Builders of two-socket 2U rack servers need a fanless heat sink for the first processor. The chassis fans blow along the socket's long side, and the server's baffle will be shaped to fit the sink. Cool air must also pass over one long edge to reach the second processor. Technicians swap the sink with a T30 driver. They must not drop small parts into the server or seat the sink the wrong way round.

The sink mounts on a narrow LGA 3647 socket. From the socket's centre, with x along its long side, in mm:

- processor lid 72 × 51
- two M4 studs at (0, ±33), on leaf springs that set the clamp load once the fastenings reach their stops
- guide posts of 7.3 diameter at (47.2, 32.6) and of 6 at (−47.2, −32.6)
- latches at the other two corners, each needing an opening of 9.5 × 8.5

| Target or limit | Value |
|---|---|
| Volume | 100,000 a year |
| Processor heat | 165 W |
| Air supplied | 35 °C, 3 m/s |
| Lid temperature | 85 °C at most |
| Air temperature rise | 25 K at most |
| Footprint, fixed by the socket | 108 × 78 mm, plus 20 mm free beyond one short end |
| Height above the lid | 48 mm at most |
| Height in the 18 mm strip along the front long edge | 32 mm at most |
| Mass | 450 g at most |
| Total clamp load | 800 to 1,330 N, without yield |
| Contact face | flat within 0.08 mm |
| Fastenings | T30 drive, stay on the sink |
| Orientation | cannot be seated reversed |
| Materials | RoHS; moulded plastics UL 94 V-0 |
| Unit cost aim | US$12 |

The designer's answer:

**165 W and a 50 K budget**

The lid may run 50 K above the incoming air. Air at 3 m/s through a face of about 2,350 mm² is 7.1 l/s, so it warms by 165 / (1.15 × 1,005 × 0.0071) = 20 K. That leaves 30 K for the fins, the spreading and the grease.

The other severe case is mechanical. The leaf springs pull up to 1,330 N, or 665 N at each stud. The studs stand at y = ±33, outside the lid's edges at ±25.5, so whatever joins them bends over the lid.

**Fins that fill the face, with a step for the neighbour**

The air runs along x, so the fins do too. A 2.0 mm pitch in 0.3 mm strip leaves channels of 1.7 mm. Laminar flow there gives about 7.54 × 0.027 / 0.0034 = 60 W/m²K. A 1.5 mm pitch would double the friction at equal channel speed, (1.7/1.2)² = 2, and the server's fans are fixed.

The front strip must stay low. I fill it with low fins rather than leave it empty, because they supply an eighth of the 0.22 m² of fin area. This gives five stacks:

- a centre stack of 23 fins, 108 mm long and 34.5 mm high
- two front blocks of 10 fins, 20.5 mm high
- two rear blocks of 6 fins, 34.5 mm high

The front and rear blocks are 33 mm long. They leave a 16 mm gap for the driver over each stud.

**Getting heat to the fin tops**

A 0.3 mm aluminium fin 34.5 mm high, heated only at its foot, is about 61% effective (mL = 1.47). The film drop is then 165 / (60 × 0.22 × 0.61) = 20 K, which leaves 10 K for everything else. Using the whole 48 mm allowance would give 40 mm fins, but only 4% more effective height. Feeding the tops is worth more than height.

| Choice | Option | Verdict |
|---|---|---|
| Spreading | Taller plain fins | 4% gain at the height limit |
| | Vapour chamber | Spreads at the foot only, and costs more |
| | **Two 6 mm heat pipes** | Heat both the fin tops and the outlying base |
| Base | Copper over the whole footprint | 108 × 78 × 4.8 mm below the pipes is 360 g; fins and pipes add over 120 g, so it breaks 450 g |
| | **Cast aluminium with copper over the lid** | About 190 g of copper |
| Fins | Extruded | Channels 20 times as deep as wide |
| | Skived | No collars to hold a pipe |
| | **Folded and interlocked strip** | Thin, closed at the top, can carry collars |
| Clamping | Sprung screws | A second spring in series with the socket's |
| | **Rigid captive nuts** | The socket's spring alone sets the load |

Each pipe crosses the copper near the middle. One end runs forward, loops under a low block and returns under the end of the centre stack. The other rises inside a rear block and enters the top of the centre stack, 28.5 mm above the fin feet. In the base the pipes are flattened to 7.8 × 3 mm. Their upright bends have a radius of 12 mm, two diameters, which narrows the choice of pipe makers. The lower bend is skewed by 15° to leave a wide web beside the rear nut.

**A copper beam between two nuts**

The copper plate is 75 × 54 × 4.8 mm, so it overlaps the lid by 1.5 mm all round. A forked arm reaches under each nut, and the clamp load passes from nut to base to copper without relying on the solder. At mid-span the moment is 665 × (33 − 12.75) = 13,500 N·mm. Over a section of 75 × 4.8 mm that is 47 MPa on average. It will be higher near the centre line, because the load enters through arms 28 mm wide. Half-hard copper yields at about 200 MPa.

The aluminium over the plate is 3.2 mm thick. Even if all the heat crossed the 2,900 mm² or so left between the pipe grooves, the drop would be 165 × 0.0032 / (96 × 0.0029) = 1.9 K, so copper is not needed there.

**Nuts that stay, and a sink that fits one way**

Each nut has an 8 mm head above the base and a closed ring below it. It can lift 3 mm, which covers four turns of M4 (2.8 mm), and float 0.35 mm sideways to find its stud. A funnel 5.2 mm wide leads the stud in.

The studs lie on the centre line, so they would accept a reversed sink. A plastic clip therefore reduces one guide hole to 6.3 mm. The 6 mm post passes and the 7.3 mm post does not.

**Pieces and processes at 100,000 a year**

| Piece | Material | Process | What it asks of the shape |
|---|---|---|---|
| Base | A380 aluminium | Pressure die cast, tumbled, nickel plated | Draft of 2° outside and 4° inside; grooves along the pull |
| Contact plate | Half-hard copper | Blanked; face skimmed after soldering | One thickness, rounded corners |
| Fin stacks | 1050 aluminium, 0.3 mm | Progressive die that folds and zips; nickel plated | One outline per stack, straight folds |
| Nuts | 304 stainless steel | Cold headed, pierced, tapped, oiled; end flared at assembly | Stepped round body, no undercut before flaring |
| Retainers | 304 stainless steel | Stamped, tumbled | Web wider than the sheet is thick |
| Guide clip | PA6 V-0 | Injection moulded | Draft, barbs the mould can release |
| Label | Polyester | Die cut | Rounded corners |

Heat pipes and 6 × 8 × 1 mm shim washers are bought. The nickel lets solder wet the aluminium. Tin-bismuth solder is lead-free and melts at 138 °C, so it reflows at 160 to 170 °C without harming the pipes and stays solid in service.

**Assembly in one reflow**

1. Thread both pipes into the centre stack from the rear. Fill the collars with solder paste through the channel under each pipe.
2. Paste the base and set the copper plate in from below.
3. Lower the centre stack and pipes together, then add the front and rear blocks.
4. Clamp, reflow, wash and skim the contact face.
5. Fit washers and nuts from above and retainers from below, then flare the nuts' ends.
6. Snap in the clip, test on a heater block and apply the label.

**Check against the brief**

| Target | Verdict |
|---|---|
| Lid 85 °C | To be tested; estimate about 75 °C |
| Air rise 25 K | To be tested; 20 K calculated if the baffle stops bypass |
| Footprint | Met: 108 × 78 mm, with ears reaching 17 mm beyond one end, where 20 mm is free |
| Height 48 mm | Met: 42.5 mm |
| Front strip 32 mm | Met: 28.5 mm; the pipe tips stay behind the strip |
| Mass 450 g | Met: 395 g of pieces, plus roughly 30 g of solder in about 3 cm³ of gaps |
| Clamp load | To be tested; copper averages 47 MPa, and the casting bridging each fork is estimated at 80 MPa against a yield of 160 |
| Flat within 0.08 mm | To be tested on skimmed parts |
| T30, captive | Met for the drive and retention (an 8 mm ring under a 6.6 mm hole, its 5.3 mm bore held by a 6.4 mm lip); the lift must be checked against the stud length |
| Not reversible | Met: 6.3 mm bore against a 7.3 mm post |
| Socket interfaces | Post and latch openings met: guide hole 7.6 mm across for the 7.3 mm post, clip 6.3 mm for the 6 mm post, latch windows about 10 × 9 mm at their narrowest against 9.5 × 8.5; latch shape still to be checked |
| RoHS, V-0 | Served by the solder and clip material; certificates to be checked |
| US$12 | Not costed; copper only over the lid, a cast base and two pipes instead of a chamber serve it |
| 100,000 a year | Served by casting, stamping, heading and moulding |

Weak spots remain. Solder creeps, so the copper may end up carrying the clamp load alone. At even pressure its middle would then lift about 0.05 mm, which the grease must fill. The downstream pipe is estimated to carry up to 27 W to its riser, against about 39 W for a flattened 6 mm pipe, and this needs the heater block. Stud spacing and length, latch shape and the room around the forks must be checked against the socket's drawing before tooling.

design.py (build123d, millimetres) builds the pieces and their assembly, and ends with product, the parts list, where each made piece names the folder of its shop programs. Its other words: bodies: what moves as one, the first standing still; joins: how the copies of a body hold; joints: a tree, each at 0 in the pose drawn; flexible: thin and springy; stops: copies that meet at the end of a range; order: each copy with the way it comes from, and how far; show: about six seconds of the product at work; stands: false if it is held, hung or bolted down; mounted: what a wall, door or bench holds; set: formed after fitting; prop: only held or worked on; part_of: the larger machine; yearly: how many are made in a year; spec: the ratings, loads, sizes and flows of such a product; tools: tool points with their payload.

FILE: design.py
"""Passive heat sink for the first processor of a 2U server: zipped fins and two heat pipes on a die-cast base."""
from math import radians, sin, tan

from build123d import *


# Base; its underside is z = 0 of base, pipes, nuts and clip
BASE_L, BASE_W, BASE_T, BASE_R = 108, 78, 4.5, 1.5
DRAFT_OUT, DRAFT_IN = 2, 4
FRONT_EAR_X, FRONT_EAR_Y = 62.5, -30
REAR_EAR_X, REAR_EAR_Y = 65, 26.5
KEY_X, KEY_Y = 71, 33
MARK_X, MARK_Y, MARK_SIDE, MARK_R, MARK_DEEP = 61.2, -37.5, 6, 0.3, 1  # pin-1 triangle
CORNER_X, CORNER_Y = 47.2, 32.6  # guide holes on one diagonal, latch windows on the other
GUIDE_L, GUIDE_W, GUIDE_R = 10.4, 7.6, 3.2  # the bare hole takes the socket's thick guide post
WINDOW_L, WINDOW_W, WINDOW_R = 10.6, 9.6, 0.8
NUT_Y, NUT_HOLE = 33, 6.6
RECESS_D = 9  # room for the retainer
GROOVE_W, GROOVE_R, GROOVE_RUNOUT = 8.5, 1, 7

# Contact plate: it covers the lid of the LGA 3647 package, and is the beam between the nuts
PLATE_L, PLATE_W, PLATE_T, PLATE_R, PLATE_PLAY = 75, 54, 4.8, 3, 0.2
FORK_W, FORK_Y, FORK_GAP = 28, 36.5, 9.4  # a fork under each nut takes the clamp load, so that no solder has to
CHIP_L, CHIP_W, CHIP_T, LID_L, LID_W, LID_T = 76, 56.5, 1.5, 72, 51, 3

# Heat pipes
PIPE_D, PIPE_X, PIPE_Z, RISER_Y = 6, 33, 33, 34.5
BEND_R = 12  # two diameters: takes a pipe maker who offers it, as others ask three
SKEW = 15  # the lower bend turns forward, which leaves a wide web to the rear nut
FLAT_W, FLAT_T = 7.8, 3
INNER_X, OUTER_X, LOOP_Y = 5, 48, -6  # the loop under a low block; its two legs
TAIL_Y, TAIL_L = 19.5, 3
TIP_D, TIP_L, TIP_SUNK = 2.4, 1.5, 1.2
SOLDER = 0.1  # gap over and under a flat pipe, and beside a round one
FLOOR_T = BASE_T - FLAT_T - 2 * SOLDER

# Fins
STRIP, PITCH, FIN_R, FOLD_R = 0.3, 2, 2.5, 0.2
TALL_H, LOW_H = 34.5, 20.5
CENTRE_FINS, LOW_FINS, REAR_FINS = 23, 10, 6
BLOCK_L, BLOCK_X = 33, 24.5
FOOT_END = 0.5  # the foot flange stops short of a fin's end
LOCK_X, LOCK_W, LOCK_SLIT = 8.5, 3.4, 0.3
TONGUE_L, TONGUE_NECK, TONGUE_HEAD, LOCK_PLAY = 1.5, 1.2, 2, 0.05
HOOK_L, CHEEK_L = 0.3, 0.9  # where a tongue's head is widest, from and to
TALL_LOCK, LOW_LOCK = (0.6, 0.2), (1.2, 0.4)  # width of a tongue's tip; how far the row lies under the top
COLLAR_D = PIPE_D + 2 * SOLDER  # the front fin's hole is no wider than the others
COLLAR_DROP = 0.8  # a collar is this much longer downward: room for the pipe's bend, and for the needle that fills it with paste
FLARE_W, FLARE_H = 8.5, 13  # the rear fins straddle the riser in a slot, which flares over its lower bend
SEAT_H = 6  # a flange on each side of that slot is soldered to the upper bend; the foot lies on the flat pipe
LOW_Y = -((LOW_FINS + CENTRE_FINS + REAR_FINS - 1) * PITCH + STRIP) / 2  # the fins stand centred on the base
FRONT_Y = LOW_Y + LOW_FINS * PITCH  # the face from which the pipes' tips look out
CENTRE_Y = -LOW_Y - REAR_FINS * PITCH
LABEL_L, LABEL_H, LABEL_T, LABEL_R = 25, 13, 0.1, 0.5

# Captive nut: M4 x 0.7, ISO 10664 T30 drive
HEAD_D, HEAD_H, HEAD_R, WASHER_T, WASHER_BORE = 8, 6.5, 0.3, 1, 6
CUP_D, CUP_DEEP, CUP_CONE = 6.8, 1.2, 0.4
TORX_A, TORX_B, TORX_R, TORX_FLANK, TORX_DEEP = 5.6, 4.1, 0.55, 70, 2.3
THREAD_D, THREAD_PITCH = 4, 0.7
SHANK_D, NUT_LIFT = 5.9, 3  # the nut rides up on its stud by over four turns before the retainer meets the base
NECK_D, RING_D, RING_BORE, RING_T = 5.2, 8, 5.3, 1
LIP_D, LIP_T, MOUTH_D = 6.4, 0.5, 4.2  # the neck's end is flared over the retainer, and is the funnel for the stud
SHANK_END = FLOOR_T - NUT_LIFT
RING_Z = SHANK_END - RING_T
HEAD_Z = BASE_T + WASHER_T
NUT_TOP = HEAD_Z + HEAD_H

# Guide clip
CLIP_D, CLIP_BORE, CLIP_DRAFT = 10, 7.8, 1
CLIP_COLLAR = 2
KEY_BORE, KEY_LEAD = 6.3, 0.5
TAB_W, TAB_H, TAB_TIP, TAB_ROOT_R = 5.2, 9.2, 0.6, 0.5
BARB_D, BARB_Z, BARB_LAND = 11.1, BASE_T + 0.3, 0.5

LIFT = CHIP_T + LID_T + PLATE_T - FLOOR_T  # the base's underside above the floor
DECK = LIFT + BASE_T
UP = (Align.CENTER, Align.CENTER, Align.MIN)
SIDES = (-1, 1)


def foot(side):
    """Where the riser's lower bend reaches the base, and the way in which the pipe runs on."""
    way = Vector(-side, 0).rotate(Axis.Z, side * SKEW)
    return Vector(side * PIPE_X, RISER_Y) + way * BEND_R, way


def bed_line(side, z, runout=0):
    """The pipe's way in the base: in from the rear, across the plate, round under a low block and back."""
    start, way = foot(side)
    turn_r, loop_r = (abs(start.X) - INNER_X) / (1 - sin(radians(SKEW))), (OUTER_X - INNER_X) / 2
    with BuildLine(mode=Mode.PRIVATE) as line:
        if runout:
            Line(start - way * runout, start)
        turn = JernArc(start, way, turn_r, side * (90 - SKEW))
        Line(turn @ 1, (side * INNER_X, LOOP_Y))
        JernArc((side * INNER_X, LOOP_Y), (0, -1), loop_r, side * 180)
        Line((side * OUTER_X, LOOP_Y), (side * OUTER_X, TAIL_Y))
    return line.wire().translate((0, 0, z))


def plate_outline():
    """A rectangle over the lid, with an arm under each nut."""
    with BuildSketch(mode=Mode.PRIVATE) as outline:
        Rectangle(PLATE_L, PLATE_W)
        Rectangle(FORK_W, 2 * FORK_Y)
        fillet(outline.vertices(), PLATE_R)
    return outline.sketch


def make_base():
    x, y, slope = BASE_L / 2, BASE_W / 2, tan(radians(DRAFT_IN))
    top, seat = Plane.XY.offset(BASE_T), offset(plate_outline(), PLATE_PLAY)
    with BuildPart() as grooves:
        with BuildSketch(top):
            for side in (1, -1):
                SlotArc(bed_line(side, 0, GROOVE_RUNOUT), GROOVE_W)
        extrude(amount=BASE_T - FLOOR_T, dir=(0, 0, -1), taper=DRAFT_IN)
        with BuildSketch():
            add(seat)
        over_plate = grooves.part & extrude(amount=BASE_T, mode=Mode.PRIVATE)
        fillet(grooves.edges().group_by(Axis.Z)[0], GROOVE_R)
    with BuildPart() as base:
        with BuildSketch(top) as plan:
            Polygon((-x, -y), (FRONT_EAR_X, -y), (FRONT_EAR_X, FRONT_EAR_Y), (x, FRONT_EAR_Y), (x, REAR_EAR_Y), (KEY_X, REAR_EAR_Y),
                    (KEY_X, KEY_Y), (REAR_EAR_X, KEY_Y), (REAR_EAR_X, y), (-x, y), align=None)
            fillet(plan.vertices(), BASE_R)
        extrude(amount=-BASE_T, taper=DRAFT_OUT)
        add([grooves.part, over_plate], mode=Mode.SUBTRACT)
        # Seat of the contact plate, open to the pipes
        with BuildSketch(Plane.XY.offset(FLOOR_T)):
            add(seat)
        extrude(amount=-FLOOR_T, taper=-DRAFT_IN, mode=Mode.SUBTRACT)
        # Latch windows
        with BuildSketch(top):
            with Locations((CORNER_X, -CORNER_Y), (-CORNER_X, CORNER_Y)):
                RectangleRounded(WINDOW_L, WINDOW_W, WINDOW_R)
        extrude(amount=-BASE_T, taper=DRAFT_IN, mode=Mode.SUBTRACT)
        # Guide holes, drafted wider below
        with BuildSketch(top):
            with Locations((CORNER_X, CORNER_Y), (-CORNER_X, -CORNER_Y)):
                RectangleRounded(GUIDE_L, GUIDE_W, GUIDE_R)
        extrude(amount=-BASE_T, taper=-DRAFT_IN, mode=Mode.SUBTRACT)
        # Nut holes
        with Locations((0, NUT_Y), (0, -NUT_Y)):
            Cone(NUT_HOLE / 2 + BASE_T * slope, NUT_HOLE / 2, BASE_T, align=UP, mode=Mode.SUBTRACT)
            Cone(RECESS_D / 2 + FLOOR_T * slope, RECESS_D / 2, FLOOR_T, align=UP, mode=Mode.SUBTRACT)
        # Pin-1 triangle
        with BuildSketch(top) as mark:
            Polygon((MARK_X, MARK_Y), (MARK_X, MARK_Y + MARK_SIDE), (MARK_X - MARK_SIDE, MARK_Y), align=None)
            fillet(mark.vertices(), MARK_R)
        extrude(amount=-MARK_DEEP, taper=DRAFT_IN, mode=Mode.SUBTRACT)
    return base.part


def make_contact_plate():
    with BuildPart() as plate:
        with BuildSketch() as plan:
            add(plate_outline())
            with Locations((0, NUT_Y + FORK_GAP / 2), (0, -NUT_Y - FORK_GAP / 2)):
                SlotCenterToCenter(FORK_GAP, FORK_GAP, rotation=90, mode=Mode.SUBTRACT)
            fillet([v for v in plan.vertices() if abs(v.Y) > NUT_Y + 1 and abs(v.X) < FORK_GAP / 2 + 1], PLATE_R)
        extrude(amount=PLATE_T)
    return plate.part


def make_heat_pipe(side):
    """Round through the fins and down the rear, pressed flat in the base; both ends are necked and sealed."""
    x, flat_z = side * PIPE_X, (FLOOR_T + BASE_T) / 2
    neck_y, knee_z = FRONT_Y + TIP_SUNK, flat_z + BEND_R
    start, way = foot(side)
    knee, across = start + (0, 0, knee_z), way.cross(Vector(0, 0, 1))
    with BuildPart() as pipe:
        with BuildLine(Plane.YZ.offset(x)) as riser:
            FilletPolyline((neck_y, PIPE_Z), (RISER_Y, PIPE_Z), (RISER_Y, knee_z), radius=BEND_R)
        with BuildSketch(Plane.XZ.offset(-neck_y)):
            with Locations((x, PIPE_Z)):
                Circle(PIPE_D / 2)
        sweep(path=riser.wire())
        with Locations(Location((x, neck_y, PIPE_Z), (90, 0, 0))):
            Cone(PIPE_D / 2, TIP_D / 2, TIP_L, align=UP)
            with Locations((0, 0, TIP_L)):
                Sphere(TIP_D / 2)
        # The lower bend goes from round to flat
        for angle in range(0, 91, 15):
            spoke = (way * -BEND_R).rotate(Axis((0, 0, 0), across), angle)
            share = sin(radians(angle)) ** 2
            with BuildSketch(Plane(knee + spoke, across, across.cross(spoke))):
                if share:
                    SlotOverall(PIPE_D + share * (FLAT_W - PIPE_D), PIPE_D + share * (FLAT_T - PIPE_D))
                else:
                    Circle(PIPE_D / 2)
        loft()
        with BuildSketch(Plane(start + (0, 0, flat_z), across, way)):
            SlotOverall(FLAT_W, FLAT_T)
        sweep(path=bed_line(side, flat_z))
        with BuildSketch(Plane.XZ.offset(-TAIL_Y)):
            with Locations((side * OUTER_X, flat_z)):
                SlotOverall(FLAT_W, FLAT_T)
        with BuildSketch(Plane.XZ.offset(-TAIL_Y - TAIL_L)):
            with Locations((side * OUTER_X, flat_z)):
                SlotOverall(FLAT_W / 2, FLAT_T / 2)
        loft()
    return pipe.part


def fin(length, height, rows, lock, count, last_flanged=True, holes=(), slot_x=None):
    """One fin, standing on y = 0: its outline (x, y, radius) and flanges, both anticlockwise, and the places of its locks."""
    half, (tip, sunk) = length / 2, lock
    outline, flanges, foot_x, foot_rows = [(-half, 0, 0)], [], FOOT_END - half, rows
    if slot_x is not None:
        x0, x1, axis = slot_x - COLLAR_D / 2, slot_x + COLLAR_D / 2, PIPE_Z - BASE_T
        crown = axis + COLLAR_D / 2
        outline += [(x0 - FLARE_W, 0, 0), (x0, FLARE_H, 0), (x0, crown, PIPE_D / 2), (x1, crown, PIPE_D / 2), (x1, 0, 0)]
        flanges += [((foot_x, 0), (x0 - FLARE_W, 0)), ((x0, axis - SEAT_H), (x0, axis)), ((x1, axis), (x1, axis - SEAT_H))]
        foot_x, foot_rows = x1, (rows[0], (x1 + half - FOOT_END) / 2)
    outline += [(half, 0, 0), (half, height, FIN_R)]
    flanges.append(((foot_x, 0), (half - FOOT_END, 0)))
    edge = half - FIN_R
    for x in sorted(rows, reverse=True):
        x0, x1 = x - LOCK_W / 2, x + LOCK_W / 2
        outline += [(x1, height, 0), (x1, height - sunk, 0), (x0, height - sunk, 0), (x0, height, 0)]
        flanges += [((edge, height), (x1, height)), ((x1 - LOCK_SLIT, height - sunk), (x0 + LOCK_SLIT, height - sunk))]
        edge = x0
    outline.append((-half, height, FIN_R))
    flanges.append(((edge, height), (FIN_R - half, height)))
    locks = [(x, height - sunk) for x in rows] + [(x, STRIP) for x in foot_rows]
    return dict(outline=outline, flanges=flanges, holes=holes, count=count, last_flanged=last_flanged, height=height, locks=locks, tip=tip)


BLOCK_ROWS = (-LOCK_X, LOCK_X)
LONG_ROWS = [side * BLOCK_X + x for side in SIDES for x in BLOCK_ROWS]
COLLARS = [(side * PIPE_X, PIPE_Z - BASE_T - COLLAR_DROP / 2) for side in SIDES]
CENTRE_FIN = fin(BASE_L, TALL_H, LONG_ROWS, TALL_LOCK, CENTRE_FINS, last_flanged=False, holes=COLLARS)
LOW_FIN = fin(BLOCK_L, LOW_H, BLOCK_ROWS, LOW_LOCK, LOW_FINS)
REAR_FIN = fin(BLOCK_L, TALL_H, BLOCK_ROWS, TALL_LOCK, REAR_FINS, slot_x=PIPE_X - BLOCK_X)


def tongue(tip):
    """It runs on from a flange, through the next fin, and hooks behind that fin's web on both sides."""
    right = [(TONGUE_NECK / 2, 0), (TONGUE_HEAD / 2, HOOK_L), (TONGUE_HEAD / 2, CHEEK_L), (tip / 2, TONGUE_L)]
    return Polygon(right + [(-x, y) for x, y in reversed(right)], align=None)


def fin_stack(outline, flanges, holes, count, last_flanged, height, locks, tip):
    """Fins zipped along z: flanges and collars set the pitch, and the tongues at top and foot lie in the next fin's openings."""
    hook = tongue(tip)
    opening = offset(hook, LOCK_PLAY, kind=Kind.INTERSECTION)
    with BuildPart() as one:
        with BuildSketch():
            with BuildLine():
                FilletPolyline([p[:2] for p in outline], radius=[p[2] for p in outline], close=True)
            make_face()
        extrude(amount=STRIP)
        for start, end in flanges:
            along = Vector(end) - Vector(start)
            with Locations(Plane(start, along, (0, 0, 1))):
                Box(along.length, STRIP, PITCH, align=Align.MIN)
            if start[1] == height:
                with BuildSketch(Plane.YZ.offset(end[0])):
                    with Locations((height - FOLD_R, FOLD_R)):
                        Rectangle(FOLD_R, FOLD_R, align=(Align.MIN, Align.MAX))
                        Circle(FOLD_R, mode=Mode.SUBTRACT)
                extrude(amount=along.length, mode=Mode.SUBTRACT)
        for centre in holes:
            for d, mode in ((COLLAR_D + 2 * STRIP, Mode.ADD), (COLLAR_D, Mode.SUBTRACT)):
                with BuildSketch(Plane(centre)):
                    SlotCenterToCenter(COLLAR_DROP, d, rotation=90)
                extrude(amount=PITCH, mode=mode)
            mouth = one.faces().sort_by(Axis.Z)[0].inner_wires().sort_by_distance(centre)[0]
            fillet(mouth.edges(), FOLD_R)
        with BuildSketch(*[Plane.XZ.shift_origin((x, 0, PITCH)).offset(-y) for x, y in locks]):
            add(hook)
        extrude(amount=STRIP)
        first = one.part
        with BuildSketch(*[Plane.XZ.shift_origin((x, 0, 0)).offset(-y) for x, y in locks]):
            add(opening)
        extrude(amount=STRIP, mode=Mode.SUBTRACT)
    stack = first + [Pos(Z=i * PITCH) * one.part for i in range(1, count)]
    return split(stack, Plane.XY.offset((count - 1) * PITCH + (PITCH if last_flanged else STRIP)), Keep.BOTTOM)


def make_centre_fins():
    return fin_stack(**CENTRE_FIN)


def make_low_fins():
    return fin_stack(**LOW_FIN)


def make_right_rear_fins():
    return fin_stack(**REAR_FIN)


def make_left_rear_fins():
    return mirror(make_right_rear_fins(), Plane.YZ)


def torx():
    """ISO 10664 T30: six lobes joined by hollow arcs."""
    tip, root = Vector(TORX_A / 2 - TORX_R, 0), Vector(TORX_B / 2, 0).rotate(Axis.Z, 30)
    flank = tip + Vector(TORX_R, 0).rotate(Axis.Z, TORX_FLANK)
    with BuildSketch(mode=Mode.PRIVATE) as drive:
        with BuildLine():
            for angle in range(0, 360, 60):
                lobe = [p.rotate(Axis.Z, angle) for p in (Vector(flank.X, -flank.Y), Vector(TORX_A / 2, 0), flank, root)]
                ThreePointArc(lobe[:3])
                ThreePointArc(lobe[2], lobe[3], lobe[0].rotate(Axis.Z, 60))
        make_face()
    return drive.sketch


def make_nut():
    head, shank, neck, floor = HEAD_D / 2, SHANK_D / 2, NECK_D / 2, NUT_TOP - CUP_DEEP - CUP_CONE
    thread, mouth, end = THREAD_D / 2, MOUTH_D / 2, RING_Z - LIP_T
    with BuildPart() as nut:
        with BuildSketch(Plane.XZ) as half:
            Polygon((thread, RING_Z + mouth - thread), (mouth + LIP_T, end), (LIP_D / 2, end), (LIP_D / 2, RING_Z), (neck, RING_Z), (neck, SHANK_END),
                    (shank, SHANK_END), (shank, HEAD_Z), (head, HEAD_Z), (head, NUT_TOP), (CUP_D / 2, NUT_TOP),
                    (CUP_D / 2, floor + CUP_CONE), (CUP_D / 2 - CUP_CONE, floor), (thread, floor), align=None)
            fillet(half.vertices().group_by(Axis.X)[-1], HEAD_R)
        revolve(axis=Axis.Z)
        with BuildSketch(Plane.XY.offset(floor)):
            add(torx())
        extrude(amount=-TORX_DEEP, mode=Mode.SUBTRACT)
    return nut.part


def make_washer():
    with BuildPart() as washer:
        Cylinder(HEAD_D / 2, WASHER_T, align=UP)
        Hole(WASHER_BORE / 2)
    return washer.part


def make_retainer():
    """A closed steel ring, held between the nut's shoulder and its flared lip."""
    with BuildPart() as ring:
        Cylinder(RING_D / 2, RING_T, align=UP)
        Hole(RING_BORE / 2)
    return ring.part


def make_guide_clip():
    """A collar under the base, with two barbed tabs that stand up through the guide hole."""
    outer, bore, key, slope = CLIP_D / 2, CLIP_BORE / 2, KEY_BORE / 2, tan(radians(CLIP_DRAFT))
    tip = bore + TAB_H * slope
    with BuildPart() as clip:
        with BuildSketch(Plane.YZ) as wall:
            Polygon((bore, 0), (key, 0), (key + CLIP_COLLAR * slope, KEY_LEAD - CLIP_COLLAR), (key + KEY_LEAD, -CLIP_COLLAR),
                    (outer - CLIP_COLLAR * slope, -CLIP_COLLAR), (outer + BARB_Z * slope, BARB_Z),
                    (BARB_D / 2, BARB_Z), (BARB_D / 2 - BARB_LAND * slope, BARB_Z + BARB_LAND), (tip + TAB_TIP, TAB_H), (tip, TAB_H), align=None)
            fillet(wall.vertices().sort_by_distance((bore, 0))[0], TAB_ROOT_R)
        revolve(axis=Axis.Z)
        with BuildSketch(Plane.YZ) as gaps:
            Polygon((TAB_W / 2, 0), (CLIP_D, 0), (CLIP_D, TAB_H), (TAB_W / 2 - TAB_H * slope, TAB_H), align=None)
            fillet(gaps.vertices().sort_by_distance((0, 0, 0))[0], TAB_ROOT_R)
            mirror(about=Plane.YZ)
        extrude(amount=CLIP_D, both=True, mode=Mode.SUBTRACT)
    return clip.part


def make_label():
    with BuildPart() as label:
        with BuildSketch():
            RectangleRounded(LABEL_L, LABEL_H, LABEL_R)
        extrude(amount=LABEL_T)
    return label.part


def make_processor():
    with BuildPart() as chip:
        Box(CHIP_L, CHIP_W, CHIP_T, align=UP)
        with BuildSketch(Plane.XY.offset(CHIP_T)):
            RectangleRounded(LID_L, LID_W, PLATE_R)
        extrude(amount=LID_T)
    return chip.part


REARWARD, FORWARD = (90, 180, 0), (90, 0, 0)  # the way in which a stack is zipped

if __name__ == "__main__":
    low, nut, washer, retainer = make_low_fins(), make_nut(), make_washer(), make_retainer()
    assembly = Compound(children=[
        Location((0, 0, LIFT)) * make_base(),  # Base-1
        Location((0, 0, LIFT + FLOOR_T - PLATE_T)) * make_contact_plate(),  # Contact plate-1
        Location((0, 0, LIFT)) * make_heat_pipe(-1),  # Left heat pipe-1
        Location((0, 0, LIFT)) * make_heat_pipe(1),  # Right heat pipe-1
        Location((0, CENTRE_Y, DECK), FORWARD) * make_centre_fins(),  # Centre fins-1
        *[Location((side * BLOCK_X, LOW_Y, DECK), REARWARD) * low for side in SIDES],  # Low fins
        Location((-BLOCK_X, -LOW_Y, DECK), FORWARD) * make_left_rear_fins(),  # Left rear fins-1
        Location((BLOCK_X, -LOW_Y, DECK), FORWARD) * make_right_rear_fins(),  # Right rear fins-1
        *[Location((0, side * NUT_Y, DECK)) * washer for side in SIDES],  # Washer
        *[Location((0, side * NUT_Y, LIFT)) * nut for side in SIDES],  # Nut
        *[Location((0, side * NUT_Y, LIFT + RING_Z)) * retainer for side in SIDES],  # Retainer
        Location((-CORNER_X, -CORNER_Y, LIFT)) * make_guide_clip(),  # Guide clip-1
        Location((-BLOCK_X, LOW_Y, DECK + LOW_H / 2), FORWARD) * make_label(),  # Label-1
        Location((0, 0, 0)) * make_processor(),  # Processor-1
    ])

WATTS, CLAMP_N = 165, 1330  # the processor's heat; the pull of the socket's leaf springs
PIPES = ["Left heat pipe-1", "Right heat pipe-1"]
LOW_BLOCKS, REAR_BLOCKS = ["Low fins-1", "Low fins-2"], ["Left rear fins-1", "Right rear fins-1"]
NUTS = [("front nut", "Nut-1", "Retainer-1", "Washer-1"), ("rear nut", "Nut-2", "Retainer-2", "Washer-2")]
HEAT_PIPE = {"bought": "heat pipe 6 x 225, sintered wick, water, formed and flattened to 3", "material": "copper", "finish": "copper", "grams": 20}
FINS = {"material": "aluminium 1050-H14", "finish": "nickel"}

product = {
    "name": "2U server processor heat sink",
    "yearly": 100000,
    "part_of": "rack server",
    "stands": False,
    "mounted": ["Processor-1"],  # the socket holds the processor, and its studs hold both nuts

    "pieces": {
        "Base": {"folder": "base", "material": "aluminium A380", "finish": "nickel"},
        "Contact plate": {"folder": "contact_plate", "material": "copper", "finish": "copper"},
        "Centre fins": {"folder": "centre_fins", **FINS},
        "Low fins": {"folder": "low_fins", **FINS},
        "Left rear fins": {"folder": "left_rear_fins", **FINS},
        "Right rear fins": {"folder": "right_rear_fins", **FINS},
        "Nut": {"folder": "nut", "material": "stainless steel 304", "finish": "stainless steel", "set": True},
        "Retainer": {"folder": "retainer", "material": "stainless steel 304", "finish": "stainless steel"},
        "Guide clip": {"folder": "guide_clip", "material": "PA6 V0", "finish": "#4a4d52 plastic", "flexible": True},
        "Label": {"folder": "label", "material": "PET", "finish": "white plastic"},
        "Left heat pipe": HEAT_PIPE,
        "Right heat pipe": HEAT_PIPE,
        "Washer": {"bought": "shim washer 6 x 8 x 1", "material": "spring steel", "finish": "blackened steel"},
        "Processor": {"bought": f"CPU chip LGA 3647 {WATTS} W", "material": "copper", "finish": "nickel", "grams": 110, "prop": True},
    },
    "bodies": {"sink": [], **{name: [nut, ring] for name, nut, ring, _ in NUTS}},
    "joins": [
        # Tin-bismuth paste, reflowed in one pass; the nickel on base and fins lets it wet them
        *[[copy, "Base-1", "solder"] for copy in ["Contact plate-1", *PIPES, "Centre fins-1", *LOW_BLOCKS, *REAR_BLOCKS]],
        *[[pipe, copy, "solder"] for pipe in PIPES for copy in ["Contact plate-1", "Centre fins-1"]],
        *[[pipe, block, "solder"] for pipe, block in zip(2 * PIPES, LOW_BLOCKS + REAR_BLOCKS)],
        *[[nut, ring, "stake"] for _, nut, ring, _ in NUTS],
        ["Guide clip-1", "Base-1", "snap"],
        ["Label-1", "Low fins-1", "glue"],
        ["Contact plate-1", "Processor-1", "rests"],  # in service it is clamped there, on grease, by the socket's springs
    ],
    # Each nut turns and lifts freely here; on the socket it draws up a stud to a hard stop, where its torque keeps it tight
    "joints": [
        {"name": name, "type": "turn-slide", "on": "sink", "moves": name, "at": [0, side * NUT_Y, DECK], "axis": [0, 0, 1], "range": [0, NUT_LIFT]}
        for (name, *_), side in zip(NUTS, SIDES)
    ],
    "stops": [
        *[{"joint": f"{name}.slide", "at": 0, "between": [nut, washer]} for name, nut, _, washer in NUTS],
        *[{"joint": f"{name}.slide", "at": NUT_LIFT, "between": [ring, "Base-1"]} for name, _, ring, _ in NUTS],
    ],
    "order": [
        # The pipes are threaded in dry and still free to swivel; a needle then fills the collars with paste, under each pipe
        {"group": "core", "steps": [
            {"put": ["Centre fins-1"]},
            {"put": PIPES, "from": [0, 1, 0], "travel": 65},
        ]},
        {"group": "sink", "steps": [
            {"put": ["Base-1"]},
            {"put": ["Contact plate-1"], "from": [0, 0, -1], "travel": 10},
            # All fins are set down on the printed paste from above
            {"put": ["@core"], "from": [0, 0, 1], "travel": 20},
            {"put": LOW_BLOCKS, "path": [[0, 0, 3], [0, -30, 0]]},
            {"put": REAR_BLOCKS, "from": [0, 0, 1], "travel": 45},
            # Reflow in a fixture, wash and skim the contact face before the rest goes on
            {"put": ["Washer-1", "Washer-2"], "from": [0, 0, 1], "travel": 45},
            {"put": ["Nut-1", "Nut-2"], "from": [0, 0, 1], "travel": 45},
            {"put": ["Retainer-1", "Retainer-2"], "from": [0, 0, -1], "travel": 10},
            {"put": ["Guide clip-1"], "from": [0, 0, -1], "travel": 15},
            {"put": ["Label-1"], "from": [0, -1, 0], "travel": 10},
        ]},
        {"put": ["Processor-1"]},
        {"put": ["@sink"], "from": [0, 0, 1], "travel": 30},
    ],
    "show": [
        {"move": {"front nut.slide": 4 * THREAD_PITCH, "rear nut.slide": 4 * THREAD_PITCH}, "seconds": 0.6},
        {"move": {"front nut.turn": -720, "front nut.slide": 2 * THREAD_PITCH}, "seconds": 1.4},
        {"move": {"rear nut.turn": -1440, "rear nut.slide": 0}, "seconds": 2.6},
        {"move": {"front nut.turn": -1440, "front nut.slide": 0}, "seconds": 1.4},
    ],
    "spec": {
        "size": [BASE_L / 2 + KEY_X, BASE_W, None],
        "grams": 395,
        "watts": WATTS,
        "mates": [["Nut-1", "M4"], ["Nut-2", "M4"]],
        # The latches that hook into the base's windows are the socket's, and are pushed aside too
        "swap": {"pull": [0, 0, 1], "grip": "Centre fins-1", "tools": True, "undo": ["Nut-1", "Nut-2"]},
        "air": {"in": [-1, 0, 0], "watts": WATTS, "rise": 20, "m_s": 3},
        "loads": [{"on": nut, "newtons": CLAMP_N / 2, "way": [0, 0, -1]} for nut in ("Nut-1", "Nut-2")],
    },
}
